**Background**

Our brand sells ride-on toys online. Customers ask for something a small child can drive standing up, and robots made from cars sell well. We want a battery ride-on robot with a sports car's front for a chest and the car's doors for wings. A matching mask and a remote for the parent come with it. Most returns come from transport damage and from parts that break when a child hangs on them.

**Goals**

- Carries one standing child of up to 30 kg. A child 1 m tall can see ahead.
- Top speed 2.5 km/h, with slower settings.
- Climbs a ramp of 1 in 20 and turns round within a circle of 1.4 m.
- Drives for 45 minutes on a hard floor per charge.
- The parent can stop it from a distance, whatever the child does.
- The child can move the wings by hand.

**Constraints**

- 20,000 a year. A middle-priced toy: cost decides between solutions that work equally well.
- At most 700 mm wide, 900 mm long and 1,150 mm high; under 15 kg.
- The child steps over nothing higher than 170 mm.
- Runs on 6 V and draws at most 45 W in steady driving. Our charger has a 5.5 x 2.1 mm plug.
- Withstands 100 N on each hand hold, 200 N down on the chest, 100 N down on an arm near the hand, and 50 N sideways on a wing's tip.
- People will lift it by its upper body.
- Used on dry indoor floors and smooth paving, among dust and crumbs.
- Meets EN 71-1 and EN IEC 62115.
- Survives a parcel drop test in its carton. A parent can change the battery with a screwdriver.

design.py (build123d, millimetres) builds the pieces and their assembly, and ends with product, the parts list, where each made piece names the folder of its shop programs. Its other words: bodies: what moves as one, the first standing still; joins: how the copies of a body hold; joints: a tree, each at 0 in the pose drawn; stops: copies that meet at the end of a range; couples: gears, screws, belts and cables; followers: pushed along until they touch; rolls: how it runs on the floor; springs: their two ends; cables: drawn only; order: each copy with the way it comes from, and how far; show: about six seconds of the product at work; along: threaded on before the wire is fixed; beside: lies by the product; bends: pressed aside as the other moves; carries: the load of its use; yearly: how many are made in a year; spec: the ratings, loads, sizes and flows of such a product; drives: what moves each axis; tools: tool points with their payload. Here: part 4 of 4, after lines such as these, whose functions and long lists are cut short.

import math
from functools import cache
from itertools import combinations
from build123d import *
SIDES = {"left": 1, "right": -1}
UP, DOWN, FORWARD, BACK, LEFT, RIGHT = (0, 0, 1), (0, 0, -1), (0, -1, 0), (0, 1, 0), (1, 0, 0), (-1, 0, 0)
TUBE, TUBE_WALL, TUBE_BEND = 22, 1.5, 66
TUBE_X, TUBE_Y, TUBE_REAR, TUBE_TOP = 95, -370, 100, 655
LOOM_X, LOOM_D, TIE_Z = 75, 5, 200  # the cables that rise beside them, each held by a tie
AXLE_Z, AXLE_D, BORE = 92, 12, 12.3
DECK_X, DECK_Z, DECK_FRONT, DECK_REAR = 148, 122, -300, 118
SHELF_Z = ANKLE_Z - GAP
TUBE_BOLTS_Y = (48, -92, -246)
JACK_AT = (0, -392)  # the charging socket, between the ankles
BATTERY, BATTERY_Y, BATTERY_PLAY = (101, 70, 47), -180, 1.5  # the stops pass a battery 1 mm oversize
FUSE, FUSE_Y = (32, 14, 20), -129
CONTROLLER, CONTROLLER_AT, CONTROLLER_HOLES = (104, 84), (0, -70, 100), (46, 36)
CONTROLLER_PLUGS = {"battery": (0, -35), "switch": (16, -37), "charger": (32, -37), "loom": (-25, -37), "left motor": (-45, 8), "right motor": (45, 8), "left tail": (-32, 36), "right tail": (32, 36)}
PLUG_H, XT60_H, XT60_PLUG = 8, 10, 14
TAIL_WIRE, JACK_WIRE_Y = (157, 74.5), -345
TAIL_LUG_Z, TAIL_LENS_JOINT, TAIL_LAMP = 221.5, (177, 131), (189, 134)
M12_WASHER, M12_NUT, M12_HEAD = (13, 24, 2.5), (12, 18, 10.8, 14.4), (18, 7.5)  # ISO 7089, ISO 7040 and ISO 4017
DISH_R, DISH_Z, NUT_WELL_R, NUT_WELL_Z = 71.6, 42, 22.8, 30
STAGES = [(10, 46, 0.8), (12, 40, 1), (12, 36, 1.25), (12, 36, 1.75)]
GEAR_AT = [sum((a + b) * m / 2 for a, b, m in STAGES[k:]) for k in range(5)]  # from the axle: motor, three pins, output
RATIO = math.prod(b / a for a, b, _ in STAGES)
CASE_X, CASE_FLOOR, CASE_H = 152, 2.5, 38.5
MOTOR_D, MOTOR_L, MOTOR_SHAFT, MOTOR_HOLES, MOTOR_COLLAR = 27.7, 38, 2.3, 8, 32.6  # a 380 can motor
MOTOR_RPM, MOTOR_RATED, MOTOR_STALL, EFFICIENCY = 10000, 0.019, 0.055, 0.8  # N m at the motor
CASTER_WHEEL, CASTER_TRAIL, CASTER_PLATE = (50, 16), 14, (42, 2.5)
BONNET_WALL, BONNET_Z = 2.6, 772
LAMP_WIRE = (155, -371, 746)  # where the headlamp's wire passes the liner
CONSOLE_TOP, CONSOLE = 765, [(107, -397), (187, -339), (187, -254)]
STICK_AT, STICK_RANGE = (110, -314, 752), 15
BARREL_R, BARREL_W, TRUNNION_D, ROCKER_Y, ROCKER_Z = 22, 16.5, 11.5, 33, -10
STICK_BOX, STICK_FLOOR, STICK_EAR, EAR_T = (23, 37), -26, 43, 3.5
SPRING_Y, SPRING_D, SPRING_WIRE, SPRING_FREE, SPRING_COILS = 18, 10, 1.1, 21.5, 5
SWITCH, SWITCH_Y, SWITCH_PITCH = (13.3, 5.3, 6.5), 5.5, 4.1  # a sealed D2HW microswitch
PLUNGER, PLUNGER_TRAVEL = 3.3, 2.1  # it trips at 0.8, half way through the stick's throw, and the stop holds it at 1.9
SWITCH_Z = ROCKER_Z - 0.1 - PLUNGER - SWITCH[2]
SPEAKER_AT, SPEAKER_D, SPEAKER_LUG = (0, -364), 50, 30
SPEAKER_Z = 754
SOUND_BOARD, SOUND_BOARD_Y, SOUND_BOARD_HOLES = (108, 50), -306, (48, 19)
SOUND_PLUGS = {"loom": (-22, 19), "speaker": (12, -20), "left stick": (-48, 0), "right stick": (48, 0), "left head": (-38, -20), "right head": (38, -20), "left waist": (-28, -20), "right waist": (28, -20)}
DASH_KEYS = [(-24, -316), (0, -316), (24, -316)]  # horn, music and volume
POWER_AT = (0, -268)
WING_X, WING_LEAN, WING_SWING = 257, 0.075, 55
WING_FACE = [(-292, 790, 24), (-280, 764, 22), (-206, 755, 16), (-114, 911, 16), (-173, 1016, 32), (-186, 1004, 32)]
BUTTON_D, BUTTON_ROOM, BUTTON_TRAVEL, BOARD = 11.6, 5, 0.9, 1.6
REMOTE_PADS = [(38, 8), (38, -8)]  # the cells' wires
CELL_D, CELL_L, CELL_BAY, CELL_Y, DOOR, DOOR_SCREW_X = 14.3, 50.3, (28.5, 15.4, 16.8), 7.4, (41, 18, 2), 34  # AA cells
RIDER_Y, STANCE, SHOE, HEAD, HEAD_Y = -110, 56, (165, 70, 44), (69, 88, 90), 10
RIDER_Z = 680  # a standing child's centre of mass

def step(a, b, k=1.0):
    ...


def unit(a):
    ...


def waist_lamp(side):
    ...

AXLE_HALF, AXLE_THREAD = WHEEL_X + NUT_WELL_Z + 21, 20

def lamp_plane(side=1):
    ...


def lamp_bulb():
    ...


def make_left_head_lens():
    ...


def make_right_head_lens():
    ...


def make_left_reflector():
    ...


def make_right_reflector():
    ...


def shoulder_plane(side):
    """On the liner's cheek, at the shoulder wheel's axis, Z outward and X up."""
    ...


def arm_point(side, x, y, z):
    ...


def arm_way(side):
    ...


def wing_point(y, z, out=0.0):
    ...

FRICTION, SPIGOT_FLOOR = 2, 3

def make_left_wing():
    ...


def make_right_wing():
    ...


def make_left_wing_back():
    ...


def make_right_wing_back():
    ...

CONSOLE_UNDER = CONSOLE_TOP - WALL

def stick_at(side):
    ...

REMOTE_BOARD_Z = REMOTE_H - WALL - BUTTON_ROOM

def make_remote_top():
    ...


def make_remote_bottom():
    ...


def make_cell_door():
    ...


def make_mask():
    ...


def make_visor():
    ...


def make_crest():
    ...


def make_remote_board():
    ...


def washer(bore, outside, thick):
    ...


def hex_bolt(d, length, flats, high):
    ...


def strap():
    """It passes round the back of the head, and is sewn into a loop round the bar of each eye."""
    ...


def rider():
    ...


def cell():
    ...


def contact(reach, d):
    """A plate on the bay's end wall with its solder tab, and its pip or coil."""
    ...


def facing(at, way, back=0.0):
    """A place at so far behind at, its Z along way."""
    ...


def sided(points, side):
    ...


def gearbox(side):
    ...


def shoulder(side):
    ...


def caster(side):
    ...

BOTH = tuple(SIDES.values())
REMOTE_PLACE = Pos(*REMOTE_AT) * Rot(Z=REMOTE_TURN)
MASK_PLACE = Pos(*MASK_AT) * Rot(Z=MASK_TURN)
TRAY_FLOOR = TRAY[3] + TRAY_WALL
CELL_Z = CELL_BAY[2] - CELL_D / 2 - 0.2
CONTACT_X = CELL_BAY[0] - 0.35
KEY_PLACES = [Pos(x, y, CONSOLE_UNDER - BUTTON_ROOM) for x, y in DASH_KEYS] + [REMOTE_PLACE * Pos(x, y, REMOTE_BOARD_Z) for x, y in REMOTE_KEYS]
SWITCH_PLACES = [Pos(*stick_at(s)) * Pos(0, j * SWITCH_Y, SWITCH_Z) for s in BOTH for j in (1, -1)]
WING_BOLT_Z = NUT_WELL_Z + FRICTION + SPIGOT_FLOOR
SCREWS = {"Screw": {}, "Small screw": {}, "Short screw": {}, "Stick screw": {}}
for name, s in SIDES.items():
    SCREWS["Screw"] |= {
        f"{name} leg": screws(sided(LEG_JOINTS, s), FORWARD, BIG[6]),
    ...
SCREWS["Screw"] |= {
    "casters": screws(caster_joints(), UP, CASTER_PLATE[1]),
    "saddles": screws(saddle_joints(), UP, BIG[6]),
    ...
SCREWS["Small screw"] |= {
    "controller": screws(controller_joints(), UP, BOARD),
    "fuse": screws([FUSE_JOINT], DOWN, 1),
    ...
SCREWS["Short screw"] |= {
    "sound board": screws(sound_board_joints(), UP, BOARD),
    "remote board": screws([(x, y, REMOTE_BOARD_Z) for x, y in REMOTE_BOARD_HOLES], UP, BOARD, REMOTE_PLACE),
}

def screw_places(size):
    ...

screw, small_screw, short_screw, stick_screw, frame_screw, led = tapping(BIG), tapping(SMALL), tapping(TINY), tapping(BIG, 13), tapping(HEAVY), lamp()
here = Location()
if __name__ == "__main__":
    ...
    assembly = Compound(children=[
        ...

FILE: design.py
        here * make_left_head_lens(),  # Left head lens-1
        here * make_right_head_lens(),  # Right head lens-1
        here * make_left_reflector(),  # Left reflector-1
        here * make_right_reflector(),  # Right reflector-1
        *[facing(sided([lamp_bulb()], s)[0], lamp_plane(s).z_dir, 1) * led for s in BOTH],  # Headlamp
        here * make_left_wing(),  # Left wing-1
        here * make_left_wing_back(),  # Left wing back-1
        here * make_right_wing(),  # Right wing-1
        here * make_right_wing_back(),  # Right wing back-1
        *[shoulder(s) * Pos(Z=NUT_WELL_Z) * washer(13, 37, FRICTION + 0.4) for s in BOTH],  # Friction washer
        *[shoulder(s) * Pos(Z=WING_BOLT_Z) * hex_bolt(AXLE_D, 60, *M12_HEAD) for s in BOTH],  # Wing bolt
        REMOTE_PLACE * make_remote_top(),  # Remote top-1
        REMOTE_PLACE * make_remote_bottom(),  # Remote bottom-1
        REMOTE_PLACE * make_cell_door(),  # Cell door-1
        REMOTE_PLACE * Pos(Z=REMOTE_BOARD_Z - BOARD) * make_remote_board(),  # Remote board-1
        *[REMOTE_PLACE * facing((j * (CONTACT_X - 1.6), j * CELL_Y, CELL_Z), (j, 0, 0), CELL_L) * cell() for j in (1, -1)],  # Cell
        *[REMOTE_PLACE * Pos(j * CONTACT_X, j * CELL_Y, CELL_Z) * Rot(Z=90 + 90 * j) * contact(1.6, 4) for j in (1, -1)],  # Plus contact
        *[REMOTE_PLACE * Pos(-j * CONTACT_X, j * CELL_Y, CELL_Z) * Rot(Z=90 - 90 * j) * contact(2 * CONTACT_X - 1.6 - CELL_L, 7) for j in (1, -1)],  # Spring contact
        MASK_PLACE * make_mask(),  # Mask-1
        MASK_PLACE * make_visor(),  # Visor-1
        MASK_PLACE * make_crest(),  # Crest-1
        MASK_PLACE * strap(),  # Strap-1
        here * rider(),  # Rider-1
        *[place * screw for place in screw_places("Screw")],  # Screw
        *[place * small_screw for place in screw_places("Small screw")],  # Small screw
        *[place * short_screw for place in screw_places("Short screw")],  # Short screw
        *[place * stick_screw for place in screw_places("Stick screw")],  # Stick screw
    ])


GREY, BLACK, WHITE = "#9a9aa0 plastic", "black plastic", "white plastic"
MADE = {
    ("PP", BLACK): ["Chassis", "Battery tray", "Motor saddle", "Left tail cap", "Right tail cap", "Wheel", "Liner", "Console", "Bumper", "Grille", "Fist", "Left wing back", "Right wing back"],
    ("PP", GREY): ["Left pod", "Right pod", "Sill", "Left leg front", "Left leg back", "Right leg front", "Right leg back", "Sole", "Toe plate", "Waist front", "Waist back",
                   "Left forearm", "Left forearm back", "Right forearm", "Right forearm back", "Left wing", "Right wing"],
    ("ABS", "#9c9ca3 paint"): ["Bonnet"],
    ("ABS", GREY): ["Belly plate", "Mask"],
    ("ABS", BLACK): ["Stick front", "Stick back", "Stick box", "Crest"],
    ("ABS", WHITE): ["Remote top", "Remote bottom", "Cell door", "Button"],
    ("ABS", "chrome"): ["Wheel cover", "Shoulder cover", "Left reflector", "Right reflector"],
    ("PC", "clear"): ["Left head lens", "Right head lens"],
    ("PC", "#c8201c plastic"): ["Left tail lens", "Right tail lens"],
    ("PC", "#4a4238 plastic"): ["Left waist grille", "Right waist grille"],
    ("PC", "smoked clear"): ["Visor"],
    ("PA6", BLACK): ["Gear case", "Gear lid"],
    ("PA6", WHITE): ["First gear", "Third gear"],
    ("acetal (POM)", WHITE): ["Second gear", "Output gear", "Bush"],
    ("sintered steel", "steel"): ["Pinion"],
    ("structural steel S355", "black paint"): ["Upright"],
    ("steel C45", "zinc steel"): ["Axle"],
    ("spring steel", "steel"): ["Spring"],
    ("FR4", "green"): ["Controller", "Sound board", "Remote board"],
}


def tapped(d, pitch, *spans):
    return [{"male": False, "d": d, "pitch": pitch, "from": a, "to": b} for a, b in spans]


MOTOR = "brushed DC motor RS-380 6 V 20 W 10000 rpm"
CASTER = "swivel caster 50 mm 30 kg with ball race"
MICROSWITCH = "sealed microswitch D2HW 12 V 2 A"
BOUGHT = {
    "Screw": {"bought": "TAPPING 4.2x16"},
    "Small screw": {"bought": "TAPPING 2.9x9.5"},
    "Short screw": {"bought": "TAPPING 2.2x6.5"},
    "Stick screw": {"bought": "TAPPING 4.2x13"},
    "Frame screw": {"bought": "TAPPING 4.8x16"},
    "Motor screw": {"bought": "ISO7045 M2.5x6"},  # with a locking patch
    "Gear pin": {"bought": "ISO2338 5x40"},
    "Third pin": {"bought": "ISO2338 10x40"},
    "Washer": {"bought": "ISO7089 M12"},
    "Lock nut": {"bought": "ISO7040 M12"},
    "Wing bolt": {"bought": "ISO4017 M12x60"},
    "Liner washer": {"bought": "ISO7089 M6"},
    "Liner bolt": {"bought": "ISO4017 M6x45"},
    "Liner nut": {"bought": "ISO7040 M6"},
    "Socket nut": {"bought": "ISO4035 M8x1"},
    "Charging socket": {"bought": "JACK 5.5x2.1"},
    "Main switch": {"bought": "SWITCH rocker"},
    "Tail lamp": {"bought": "LED 5", "finish": "red"},
    "Left waist lamp": {"bought": "LED 5", "finish": "green"},
    "Right waist lamp": {"bought": "LED 5", "finish": "blue"},
    "Headlamp": {"bought": "LED 5", "finish": "clear"},
    "Cell": {"bought": "CELL AA"},
    "Motor": {"bought": MOTOR, "finish": "zinc steel", "material": "steel", "grams": 52, "threads": tapped(2.5, 0.45, *(([0, j * MOTOR_HOLES, 0], [0, j * MOTOR_HOLES, -5]) for j in (1, -1)))},
    "Motor rotor": {"bought": MOTOR, "finish": "steel", "material": "steel", "grams": 28},
    "Caster plate": {"bought": CASTER, "finish": "zinc steel", "material": "steel", "grams": 45},
    "Caster fork": {"bought": CASTER, "finish": "zinc steel", "material": "steel", "grams": 45},
    "Caster wheel": {"bought": CASTER, "finish": BLACK, "material": "PA6", "grams": 28},
    "Battery": {"bought": "sealed lead-acid battery 6 V 4.5 Ah", "finish": BLACK, "material": "ABS", "grams": 780},

    "Fuse": {"bought": "resettable thermal fuse 8 A with 4.8 mm tabs", "finish": BLACK, "material": "PA6", "grams": 12},
    "Battery pad": {"bought": "self-adhesive foam pad 80 x 20 x 5", "finish": "black rubber", "material": "foam", "grams": 0.6},
    "Cable tie": {"bought": "cable tie 3.6 x 140", "finish": BLACK, "material": "PA6", "grams": 0.5},
    "Speaker": {"bought": "loudspeaker 50 mm 8 ohm 1 W", "finish": "blackened steel", "material": "steel", "grams": 32},
    "Microswitch": {"bought": MICROSWITCH, "finish": BLACK, "material": "PBT", "grams": 0.6},
    "Microswitch plunger": {"bought": MICROSWITCH, "finish": WHITE, "material": "acetal (POM)", "grams": 0.02},
    "Key dome": {"bought": "silicone key dome with carbon contact", "finish": "white rubber", "material": "silicone", "grams": 0.2},
    "Friction washer": {"bought": "rubber washer 13 x 37 x 2.4", "finish": "black rubber", "material": "rubber NBR", "grams": 2.7},
    "Strap": {"bought": "woven elastic strap 14 mm", "finish": "black fabric", "material": "fabric", "grams": 4},
    "Rider": {"bought": "hollow child dummy 1000 mm", "prop": True, "finish": "#5c1424 plastic", "material": "HDPE", "grams": 1500},
    "Plus contact": {"bought": "AA contact plate with solder tab", "finish": "nickel", "material": "steel", "grams": 0.5},
    "Spring contact": {"bought": "AA coil spring contact with solder tab", "finish": "nickel", "material": "spring steel", "grams": 0.7},
}
PIECES = {name: {"folder": name.lower().replace(" ", "_"), "material": material, "finish": finish} for (material, finish), names in MADE.items() for name in names} | BOUGHT

PIECES["Axle"]["threads"] = [{"male": True, "d": AXLE_D, "pitch": 1.75, "from": [s * AXLE_HALF, 0, 0], "to": [s * (AXLE_HALF - AXLE_THREAD), 0, 0]} for s in BOTH]


def copies(name, *numbers):
    return [f"{name}-{n}" for n in numbers or [1]]


def screwed(tag):
    """The copies of the screws that fasten one thing."""
    size = next(size for size, groups in SCREWS.items() if tag in groups)
    first = sum(len(SCREWS[size][t]) for t in list(SCREWS[size])[: list(SCREWS[size]).index(tag)])
    return copies(size, *range(first + 1, first + len(SCREWS[size][tag]) + 1))


def at(place):
    return list(place.position)


def way_of(place):
    return list(Plane(place).z_dir)


# ---------------------------------------------------------------- what moves

BODIES, JOINTS, STOPS, COUPLES, FOLLOWERS, SPRINGS, DRIVES = {"frame": ["Chassis-1"]}, [], [], [], [], [], []
JOINS = [["Visor-1", "Mask-1", "glue"], ["Crest-1", "Mask-1", "glue"], ["Strap-1", "Mask-1", "sew"], ["Main switch-1", "Console-1", "snap"], ["Battery pad-1", "Battery-1", "glue"]]
JOINS += [["Rider-1", "Chassis-1", "rests"], ["Strap-1", "Rider-1", "clamp"]]  # a child stands there, and the elastic is only stretched round its head
JOINS += [[contact_copy, "Remote bottom-1", "press"] for contact_copy in copies("Plus contact", 1, 2) + copies("Spring contact", 1, 2)]


def moving(name, members, kind, point, axis, on="frame", **more):
    BODIES[name] = members
    JOINTS.append({"name": name, "type": kind, "on": on, "moves": name, "at": list(point), "axis": list(axis), **more})


for n, (side, s) in enumerate(SIDES.items(), 1):
    Side = side.capitalize()
    # the drive: wheel and output gear, three compound gears, and the motor's rotor with its pinion
    train = [(f"{side} wheel", f"Output gear-{n}"), (f"{side} third gear", f"Third gear-{n}"), (f"{side} second gear", f"Second gear-{n}"), (f"{side} first gear", f"First gear-{n}"), (f"{side} rotor", f"Pinion-{n}")]
    carried = {0: [f"Wheel-{n}", f"Bush-{n}", f"Wheel cover-{n}"], 4: [f"Motor rotor-{n}"]}
    for k, (name, gear) in enumerate(train):
        moving(name, carried.get(k, []) + [gear], "hinge", at(gearbox(s) * Pos(GEAR_AT[-1 - k], 0, 20)), LEFT)
        if k:
            COUPLES.append({"follows": name, "drive": train[k - 1][0], "ratio": -STAGES[-k][1] / STAGES[-k][0], "between": [gear, train[k - 1][1]]})
    gain = RATIO * EFFICIENCY
    DRIVES.append({"joint": f"{side} wheel", "by": [f"Motor-{n}", f"Motor rotor-{n}"], "rated": round(MOTOR_RATED * gain, 1), "peak": round(MOTOR_STALL * gain, 1), "speed": round(6 * MOTOR_RPM / RATIO)})
    moving(f"{side} caster", [f"Caster fork-{n}"], "hinge", at(caster(s) * Pos(Z=58)), UP)
    moving(f"{side} caster wheel", [f"Caster wheel-{n}"], "hinge", at(caster(s) * Pos(0, CASTER_TRAIL, CASTER_WHEEL[0] / 2)), LEFT, on=f"{side} caster")
    # the door wing has no stop to break: it turns on its rubber washer, and stays where it is put
    members = [f"{Side} wing back-1", f"{Side} wing-1", f"Wing bolt-{n}", f"Washer-{n + 2}", f"Lock nut-{n + 2}", *screwed(f"{side} wing"), *screwed(f"{side} wing spine")]
    moving(f"{side} wing", members, "hinge", at(shoulder(s) * Pos(Z=NUT_WELL_Z)), shoulder_plane(s).z_dir * s, holds_by=[f"Friction washer-{n}", members[0]])
    # the joystick rocks between two springs, and presses one microswitch at each end
    moving(f"{side} stick", [f"Stick front-{n}", f"Stick back-{n}", *screwed(f"{side} stick")], "hinge", stick_at(s), LEFT, range=[-STICK_RANGE, STICK_RANGE])
    STOPS += [{"joint": f"{side} stick", "at": j * STICK_RANGE, "between": [f"Stick front-{n}", f"Stick box-{n}"]} for j in (1, -1)]
    for k, j, name in ((2 * n - 1, 1, f"{side} reverse switch"), (2 * n, -1, f"{side} forward switch")):
        seat = step(stick_at(s), BACK, j * SPRING_Y)
        SPRINGS.append({"copy": f"Spring-{k}", "from": ["frame", list(step(seat, UP, STICK_FLOOR))], "to": [f"{side} stick", list(step(seat, UP, ROCKER_Z))]})
        moving(name, [f"Microswitch plunger-{k}"], "slide", at(SWITCH_PLACES[k - 1] * Pos(Z=SWITCH[2])), UP, range=[-PLUNGER_TRAVEL, 0])
        FOLLOWERS.append({"joint": name, "between": [f"Microswitch plunger-{k}", f"Stick front-{n}"], "toward": 1})
        JOINS.append([f"Microswitch-{k}", f"Stick box-{n}", "glue"])
    JOINS += [
        [f"Pinion-{n}", f"Motor rotor-{n}", "press"],  # the flat carries the torque
        *([f"Bush-{k}", f"Wheel-{k}", "press"] for k in (n, n + 2)),  # the keys carry the torque
        [f"Wheel cover-{n}", f"Wheel-{n}", "snap"],
        [f"Shoulder cover-{n}", f"Wheel-{n + 2}", "snap"],
        [f"{Side} waist lamp-1", f"{Side} waist grille-1", "glue"],
        [f"Tail lamp-{n}", f"{Side} tail lens-1", "glue"],
        [f"Headlamp-{n}", f"{Side} reflector-1", "glue"],
        [f"Cable tie-{n}", f"Upright-{n}", "tie"],
    ]

KEYS = ["horn", "music", "volume", "remote forward", "remote reverse", "remote stop and speed", "remote left", "remote right"]
for n, (name, place) in enumerate(zip(KEYS, KEY_PLACES), 1):
    moving(name, [f"Button-{n}"], "slide", at(place * Pos(Z=BUTTON_ROOM)), UP, range=[-BUTTON_TRAVEL, 0])
    cover_copy, board_copy = ("Console-1", "Sound board-1") if n <= len(DASH_KEYS) else ("Remote top-1", "Remote board-1")
    STOPS += [{"joint": name, "at": 0, "between": [f"Button-{n}", cover_copy]}, {"joint": name, "at": -BUTTON_TRAVEL, "between": [f"Button-{n}", board_copy]}]

# ---------------------------------------------------------------- electrics
# 6 V rail: lead-acid battery, 4.5 Ah -> 8 A resettable thermal fuse -> XT60 plug (30 A) -> the controller's two bridges; in 1.5 mm2. 19 A at most, for an instant.
#   The charger, sold as 6 V 1 A for lead-acid, gives a regulated 7.3 V; behind the Schottky diode the battery floats at 6.9 V. The controller senses it, and won't drive meanwhile.
# Motors, 3.3 A rated and 10 A stalled, in 1 mm2 on 10 A plugs: each has a MOSFET bridge, a 5 milliohm shunt, a 4 A resettable fuse and a relay. There are no encoders.
#   The bridges are pulsed at 2 kHz, and ramp the speed up, down and through reverse in 1.2 s: 0.06 g under the rider. A motor that draws over 6 A for a second is switched off.
#   Three speeds, 1.2, 1.8 and 2.5 km/h: the remote's stop key is held, and forward or reverse steps the speed, which its three lamps show.
#   The relays close only with the bridges off and both sticks in the middle. The remote's stop key and the main switch drop them, which parts each motor from its bridge and brakes it through 1.2 ohm.
# Switched rail, 6 V, 0.45 A: 0.75 A resettable fuse on the controller -> main switch on the console -> relay coils and guarded rail; 2 x 0.25 mm2 up the right leg.
# Guarded rail, 5.6 V, 0.3 A: behind a diode on the controller, for the regulators, the loom and the lamps.
# 3.3 V rail: a regulator on the controller, 60 mA, for the 2.4 GHz module that reads the joysticks and the remote, and senses the battery.
# Loom, 8 x 0.25 mm2, up the left leg to the sound board: guarded rail, ground, the four microswitches, the lamps' return and the low-battery warning.
#   The sound board drives the speaker and feeds the headlamps and the waist lamps; the controller feeds the tail lamps and switches all six. Each lamp has a plug of its own.
# Remote: two AA cells, 3 V, 35 mA, behind a MOSFET against reversed cells.


def lead(d, finish, first, last, *points):
    """A cable that leaves its first point along first and reaches its last along last."""
    ways = [first, *(step(unit(step(b, a, -1)), unit(step(c, b, -1))) for a, b, c in zip(points, points[1:], points[2:])), last]
    return {"d": d, "finish": f"{finish} rubber", "through": [["frame", [round(v, 1) for v in p], [round(v, 2) for v in unit(tuple(way))]] for p, way in zip(points, ways)]}


def twin(first, last, *points, pins=((1.25, 0, 0), (1.25, 0, 0))):
    """A red and a black lead side by side; at each end they part to two pins, so far to either side."""
    aside, offsets = Vector(LEFT), [pins[0]]
    for a, c in zip(points, points[2:]):
        way = (Vector(c) - Vector(a)).normalized()
        aside = (aside - way * aside.dot(way)).normalized()
        offsets.append(tuple(aside * 0.7))
    offsets.append(step((0, 0, 0), pins[1], math.copysign(1, aside.dot(Vector(pins[1])))))
    return [lead(1.1, finish, first, last, *(step(p, off, k) for p, off in zip(points, offsets))) for finish, k in (("red", 1), ("black", -1))]


def controller_plug(name, x=0.0, y=0.0, below=0.0):
    return step(CONTROLLER_AT, (x - CONTROLLER_PLUGS[name][0], y + CONTROLLER_PLUGS[name][1], -BOARD - PLUG_H - below))


def battery_plug(pole):
    """Where a lead enters its plug, and where that meets the socket."""
    return [controller_plug("battery", -3.6 * pole, 0, XT60_H - PLUG_H + below) for below in (XT60_PLUG, 0)]


def sound_plug(name, x=0.0, y=0.0, below=0.0):
    return (x - SOUND_PLUGS[name][0], y + SOUND_BOARD_Y + SOUND_PLUGS[name][1], CONSOLE_UNDER - BUTTON_ROOM - BOARD - PLUG_H - below)


def riser(s):
    """Out of the tray, up one leg, and through a loop in the funnel that lets the console be drawn out."""
    leg = [(65, -128, 70), (69, -170, 72), (67, -214, 86), (65, -240, 93), (72, -274, 96), (LOOM_X, -305, 99), (LOOM_X + 1, -345, 116), (80, TUBE_Y, 165), (TUBE_X - (TUBE + LOOM_D) / 2 - 0.2, TUBE_Y, TIE_Z), (80, TUBE_Y, 240), (78, TUBE_Y, 350), (77, TUBE_Y, 535)]
    return sided([*leg, (68, -368, 587), (52, -358, 616), (26, -354, 626), (12, -372, 640), (28, -382, 660), (48, -358, 670)], s)


TAB_X, TAB_Z, FUSE_TOP = BATTERY[0] / 2 + 6, TRAY_FLOOR + BATTERY[2] - 7.6, TRAY_FLOOR + FUSE[2] + 7
CABLES = [
    lead(2.6, "red", BACK, DOWN, (TAB_X - 2, BATTERY_Y + 22, TAB_Z + 1.7), (TAB_X - 4, -141, 97), (30, -133, 97), (14, FUSE_Y, 95), (7, FUSE_Y, FUSE_TOP)),
    lead(2.6, "red", UP, UP, (-7, FUSE_Y, FUSE_TOP), (-15, -129, 89), (-24, -126, 80), (-24, -119, 63), (-12, -110, 60), *battery_plug(1)),
    lead(2.6, "black", (1, 0.4, -1), UP, (TAB_X, BATTERY_Y - 22, TAB_Z - 1.7), (61, -186, 80), (59, -146, 78), (40, -118, 70), (22, -102, 60), (10, -102, 61), *battery_plug(-1)),
    lead(3, "black", DOWN, UP, controller_plug("switch"), (-27, -106, 74), (-48, -110, 63), *riser(-1), (-36, -310, 695), (-6, -272, 718), (*POWER_AT, CONSOLE_TOP - 17.1)),
    lead(LOOM_D, "grey", DOWN, UP, controller_plug("loom"), (31, -107, 71), (52, -112, 62), *riser(1), (40, -318, 696), sound_plug("loom", 2, -4, 22), sound_plug("loom")),
    lead(3, "black", DOWN, UP, (*JACK_AT, SHELF_Z - 13), (-10, -387, 73), (-46, -354, 75), (-62, JACK_WIRE_Y, 78), (-72, -326, 82), (-72, -274, 84), (-61, -240, 85), (-61, -212, 83), (-60, -146, 80), (-44, -116, 77), controller_plug("charger")),
    *twin(DOWN, UP, (0, SPEAKER_AT[1] + 19, SPEAKER_Z - 10.5), sound_plug("speaker", 6, -9.5, 15), sound_plug("speaker"), pins=((4, 0, 0), (1.25, 0, 0))),
]
for side, s in SIDES.items():
    motor_y, tab_x = -GEAR_AT[0], CASE_X - MOTOR_L - 4
    CABLES += [
        lead(2.2, "red", DOWN, (s, 0, -1), controller_plug(f"{side} motor", 0, -2), *sided([(49, -73, 78), (57, -94, 79), (66, -110, 86), (77, -116, 101), (95, -118, 109), (tab_x + 1, motor_y, AXLE_Z + 12)], s)),
        lead(2.2, "black", DOWN, (s * 0.5, 1, -0.8), controller_plug(f"{side} motor", 0, 2), *sided([(51, -68, 75), (61, -92, 75), (69, -108, 82), (76, -123, 99), (92, -127, 108), (107, -130, 103), (109, -131, 89), (tab_x + 1, motor_y - 1.5, AXLE_Z - 11)], s)),
        *twin(DOWN, BACK, controller_plug(f"{side} tail"), *sided([(33, -28, 79), (34, -14, 77), (44, 30, 76), (80, 66, 76), (112, 73, 77), (146, 76, 92), (*TAIL_WIRE, DECK_Z), (166, 66, 170), (186, 80, 212), (189, 112, 227), (*TAIL_LAMP, TAIL_LUG_Z + 7)], s)),
    ]
    for j in (1, -1):
        x, y, z = step(stick_at(s), (0, j * SWITCH_Y, SWITCH_Z - 3.5))
        CABLES += twin(DOWN, UP, (x - s * SWITCH_PITCH / 2, y, z), (x - s * 5, y, z - 12), (x - s * 24, y + j * 2, z - 18), sound_plug(f"{side} stick", s * 10, j * 5, 24), sound_plug(f"{side} stick", 0, j * 2.5), pins=((SWITCH_PITCH / 2, 0, 0), (0, 1.25, 0)))
    way = lamp_plane(s).z_dir
    bulb = sided([lamp_bulb()], s)[0]
    CABLES += [
        *twin(DOWN, way, sound_plug(f"{side} head"), *sided([(44, -332, 722), (60, -350, 686), (72, -374, 682), (82, -378, 716), (104, -374, 742), (130, -371, 746), LAMP_WIRE, (168, -376, 752), (LAMP_WIRE[0] + 17, LAMP_WIRE[1] - 9, BONNET_Z), (160, -398, 806)], s), step(bulb, tuple(way), -20), step(bulb, tuple(way), -5)),
        *twin(DOWN, FORWARD, sound_plug(f"{side} waist"), *sided([(24, -330, 715), (14, -345, 690), (24, -374, 700), (46, -388, 680), (58, -386, 625), (67, -381, 587), (64, -388, 572), (58, -408, 574), (58, -420, 612), (78, -428, 690), (88, -443, 716)], s), step(waist_lamp(s), BACK, 4)),
    ]
REMOTE_PLANE, TAB_TOP = Plane(REMOTE_PLACE), CELL_Z + 10.2
for finish, j, pad in zip(("red", "black"), (1, -1), REMOTE_PADS):
    points = [(CONTACT_X, j * CELL_Y, TAB_TOP), (33, j * CELL_Y, TAB_TOP), (*pad, REMOTE_BOARD_Z - BOARD)]
    CABLES.append(lead(1, finish, REMOTE_PLANE.x_dir, REMOTE_PLANE.x_dir + Vector(0, 0, 0.6), *(at(REMOTE_PLACE * Pos(p)) for p in points)))
CABLES.append(lead(1, "black", REMOTE_PLANE.y_dir, REMOTE_PLANE.y_dir, *(at(REMOTE_PLACE * Pos(0.5 - CONTACT_X, j * (CELL_Y - 1.5), TAB_TOP)) for j in (-1, 1))))

# ---------------------------------------------------------------- order of assembly


def put(names, way=None, travel=0):
    names = [names] if isinstance(names, str) else names
    return {"put": names, "from": list(way), "travel": travel} if travel else {"put": names}


def fasten(tag, travel):
    """The screws of one joint, each driven straight along its axis."""
    return put(screwed(tag), way_of(next(groups[tag] for groups in SCREWS.values() if tag in groups)[0]), travel)


def group(name, *steps):
    return {"group": name, "steps": list(steps)}


def gearbox_steps(side, n, s):
    out, inward = (s, 0, 0), (-s, 0, 0)
    return [
        group(f"{side} gearbox", put(f"Gear case-{n}"), put([f"Motor-{n}", f"Motor rotor-{n}"], inward, 30), put(copies("Motor screw", 2 * n - 1, 2 * n), out, 45), put(f"Pinion-{n}", out, 40),
              put([*copies("Gear pin", 2 * n - 1, 2 * n), f"Third pin-{n}"], out, 45), *(put(f"{gear} gear-{n}", out, 45) for gear in ("First", "Second", "Third", "Output")), put(f"Gear lid-{n}", out, 30), fasten(f"{side} gearbox", 30)),
        put(f"@{side} gearbox", DOWN, 110),
    ]


def bushed_wheel(n, out):
    return [group(f"wheel {n}", put(f"Wheel-{n}"), put(f"Bush-{n}", -Vector(out), 35)), put(f"@wheel {n}", out, 70)]


def wheel_steps(side, n, s):
    out = (s, 0, 0)
    return [
        group(f"{side} pod", put(f"{side.capitalize()} pod-1"), group(f"{side} tail lens", put(f"{side.capitalize()} tail lens-1"), put(f"Tail lamp-{n}", UP, 15)), put(f"@{side} tail lens", DOWN, 170), fasten(f"{side} tail lens", 170),
              put(f"{side.capitalize()} tail cap-1", DOWN, 150), fasten(f"{side} tail", 170)),
        put(f"@{side} pod", UP, 180),
        *bushed_wheel(n, out), put(f"Washer-{n}", out, 40),
    ]


def leg_steps(side, n):
    Side = side.capitalize()
    return [
        group(f"{side} leg", put(f"{Side} leg front-1"), put(f"{Side} leg back-1", BACK, 60), fasten(f"{side} leg", 170)),
        put(f"@{side} leg", UP, 570),
        fasten(f"{side} leg to upright", 90),
        group(f"{side} foot", put(f"Sole-{n}"), put(f"Toe plate-{n}", UP, 40), fasten(f"{side} toe", 70)),
        put(f"@{side} foot", FORWARD, 80),
    ]


def arm_steps(side, n, s):
    Side, out = side.capitalize(), arm_way(s)
    return [
        group(f"{side} arm", put(f"{Side} forearm back-1"), put(f"Fist-{n}", out, 50), put(f"{Side} forearm-1", out, 50), fasten(f"{side} arm", 90)),
        put(f"@{side} arm", out, 70),
        fasten(f"{side} arm to liner", 40),
    ]


def stick_steps(side, n):
    switches = (2 * n - 1, 2 * n)
    return [
        group(f"{side} stick", put(f"Stick front-{n}"), put(f"Stick back-{n}", RIGHT, 30), fasten(f"{side} stick", 45)),
        put(f"@{side} stick", DOWN, 150),
        group(f"{side} stick box", put(f"Stick box-{n}"), *(put([f"Microswitch-{k}", f"Microswitch plunger-{k}"], UP, 35) for k in switches), put(copies("Spring", *switches), UP, 30)),
        put(f"@{side} stick box", DOWN, 40),
        fasten(f"{side} stick box", 45),
    ]


def lamp_steps(side, n, s):
    Side, out = side.capitalize(), lamp_plane(s).z_dir
    return [
        put(f"{Side} head lens-1", out, 40),
        group(f"{side} reflector", put(f"{Side} reflector-1"), put(f"Headlamp-{n}", -out, 20)),
        put(f"@{side} reflector", -out, 40),
        fasten(f"{side} headlamp", 30),
    ]


def wing_steps(side, n, s):
    Side, out = side.capitalize(), shoulder_plane(s).z_dir
    return [
        *bushed_wheel(n + 2, out), fasten(f"{side} shoulder", 30), put(f"Shoulder cover-{n}", out, 30), put(f"Friction washer-{n}", out, 35),
        group(f"{side} wing", put(f"{Side} wing back-1"), put(f"Wing bolt-{n}", out, 95), put(f"{Side} wing-1", (s, 0, 0), 30), fasten(f"{side} wing", 30), fasten(f"{side} wing spine", 30)),
        put(f"@{side} wing", out, 90),
        put(f"Washer-{n + 2}", -out, 30), put(f"Lock nut-{n + 2}", -out, 30),
    ]


def cross_bolt_steps(side, n, s):
    return [put(f"Liner washer-{n}", (s, 0, 0), 30), put(f"Liner bolt-{n}", (s, 0, 0), 70), put(f"Liner washer-{n + 2}", (-s, 0, 0), 20), put(f"Liner nut-{n}", (-s, 0, 0), 20)]


def grille_steps(side):
    Side = side.capitalize()
    return [group(f"{side} grille", put(f"{Side} waist grille-1"), put(f"{Side} waist lamp-1", BACK, 25)), put(f"@{side} grille", FORWARD, 50)]


def for_both(steps):
    return [one for n, (side, s) in enumerate(SIDES.items(), 1) for one in steps(*(side, n, s)[: steps.__code__.co_argcount])]


MASK_REAR = Plane(MASK_PLACE).y_dir
ORDER = [
    put("Chassis-1"),
    put("Charging socket-1", UP, 20), put("Socket nut-1", DOWN, 70),
    put("Controller-1", DOWN, 80), fasten("controller", 90),
    *(put([f"Caster {part}-{n}" for part in ("plate", "fork", "wheel")], DOWN, 50) for n in (1, 2)), fasten("casters", 70),
    # the axle lines up the uprights and the gearboxes before their screws go in
    put(copies("Upright", 1, 2), DOWN, 640), *for_both(gearbox_steps), put("Axle-1", LEFT, 520),
    put(copies("Frame screw", *range(1, 2 * len(TUBE_BOLTS_Y) + 1)), DOWN, 100), put(copies("Motor saddle", 1, 2), DOWN, 80), fasten("saddles", 95),
    *for_both(wheel_steps), fasten("pods", 230),
    # each nut is held while the other is turned
    *(put(f"{name}-{n}", (s, 0, 0), 40) for name in ("Lock nut", "Wheel cover") for n, s in enumerate(BOTH, 1)),
    # all leads are plugged into the controller before the tray covers it
    group("tray", put("Battery tray-1"), put("Battery-1", UP, 60), put("Battery pad-1", UP, 20), put("Fuse-1", UP, 60), fasten("fuse", 60)),
    put("@tray", DOWN, 90), fasten("tray", 100),
    put("Sill-1", UP, 200), fasten("sill", 115),
    {"put": copies("Cable tie", 1, 2), "in_place": "tied"},
    *for_both(leg_steps), fasten("feet", 60),
    put("Waist back-1", BACK, 70), fasten("waist to uprights", 60),
    group("cockpit", put("Liner-1"), *for_both(arm_steps)),
    put("@cockpit", UP, 80), *for_both(cross_bolt_steps),
    group("bonnet", put("Bonnet-1"), *for_both(lamp_steps), group("bumper", put("Bumper-1"), put("Grille-1", UP, 45)), put("@bumper", DOWN, 100), fasten("bumper", 120)),
    put("@bonnet", FORWARD, 230), {"put": screwed("bonnet front"), "path": [[0, 0, -160], [0, -200, 0]]}, fasten("bonnet rear", 130),
    *for_both(wing_steps),
    group("waist", put("Waist front-1"), put("Belly plate-1", FORWARD, 50), *for_both(grille_steps), fasten("belly", 130)),
    put("@waist", FORWARD, 200), fasten("waist", 130),
    # the console goes in last, from the rider's side: its leads are plugged in while it is held there, and two screws free it again
    group("console", put("Console-1"), put("Main switch-1", UP, 25), put(copies("Button", 1, 2, 3), DOWN, 35), put(copies("Key dome", 1, 2, 3), DOWN, 35), put("Sound board-1", DOWN, 30), fasten("sound board", 35),
          put("Speaker-1", DOWN, 30), fasten("speaker", 35), *for_both(stick_steps)),
    {"put": ["@console"], "path": [[0, 10, 0], [0, 0, 20], [0, 230, 0]]}, fasten("console", 60),
    group("remote", put("Remote top-1"), put(copies("Button", *range(4, 9)), DOWN, 20), put(copies("Key dome", *range(4, 9)), DOWN, 20), put("Remote board-1", DOWN, 15), fasten("remote board", 20),
          group("cell bay", put("Remote bottom-1"), put(copies("Plus contact", 1, 2) + copies("Spring contact", 1, 2), DOWN, 25)), put("@cell bay", DOWN, 15), fasten("remote", 30),
          put(copies("Cell", 1, 2), DOWN, 20), put("Cell door-1", DOWN, 10), fasten("cell door", 20)),
    put("@remote", UP, 40),
    group("rider", put("Mask-1"), put("Visor-1", MASK_REAR, 100), put("Crest-1", -MASK_REAR, 40), put("Rider-1", MASK_REAR, 120),
          {"put": ["Strap-1"], "in_place": "threaded"}),  # the strap is sewn on beforehand, and stretched over the head
    put("@rider", UP, 950),
]

product = {
    "name": "Stand-on ride-on robot",
    "yearly": 20000,
    "pieces": PIECES,
    "bodies": BODIES,
    "joins": JOINS,
    "joints": JOINTS,
    "stops": STOPS,
    "couples": COUPLES,
    "followers": FOLLOWERS,
    "springs": SPRINGS,
    "bends": [[f"Key dome-{n}", f"Button-{n}"] for n in range(1, len(KEYS) + 1)],
    "drives": DRIVES,
    "rolls": {"along": list(FORWARD), "wheels": [[f"{side} {kind}", f"{kind.capitalize()}-{n}"] for kind in ("wheel", "caster wheel") for n, side in enumerate(SIDES, 1)]},
    "tools": [{"on": "Chassis-1", "at": [0, RIDER_Y, RIDER_Z], "payload_kg": 30}],
    "carries": [{"on": ["Chassis-1"], "newtons": 300}],
    "beside": ["Remote bottom-1"],
    "cables": CABLES,
    "order": ORDER,
    "show": [
        {"light": True, "seconds": 0.4},
        {"move": {"left stick": STICK_RANGE, "right stick": STICK_RANGE}, "seconds": 0.4},
        {"move": {"roll": 700}, "seconds": 1.8},
        {"move": {"left stick": 0, "right stick": 0, "left wing": -WING_SWING, "right wing": -WING_SWING}, "seconds": 0.9},
        {"move": {"left stick": -STICK_RANGE, "right stick": -STICK_RANGE, "left caster": 180, "right caster": -180}, "seconds": 0.5},
        {"move": {"roll": 0, "left wing": 0, "right wing": 0}, "seconds": 1.8},
        {"move": {"left stick": 0, "right stick": 0, "left caster": 0, "right caster": 0}, "seconds": 0.5},
    ],
    "spec": {
        "grams": 13200,
        "volts": 6,
        "watts": 45,
        "loads": [
            *({"joint": f"{side} stick", "newtons": 100} for side in SIDES),  # the rider hangs on the sticks
            {"on": "Bonnet-1", "newtons": 200, "way": list(DOWN), "at": [0, -380, 917]},  # or leans on the bonnet
            {"on": "Left forearm-1", "newtons": 100, "way": list(DOWN), "at": list(arm_point(1, 10, -185, 26))},  # the toy is pulled about by an arm
            {"on": "Left wing-1", "newtons": 50, "way": list(RIGHT), "at": list(wing_point(*WING_FACE[-1]))},  # a wing's tip is pushed aside
        ],
    },
}
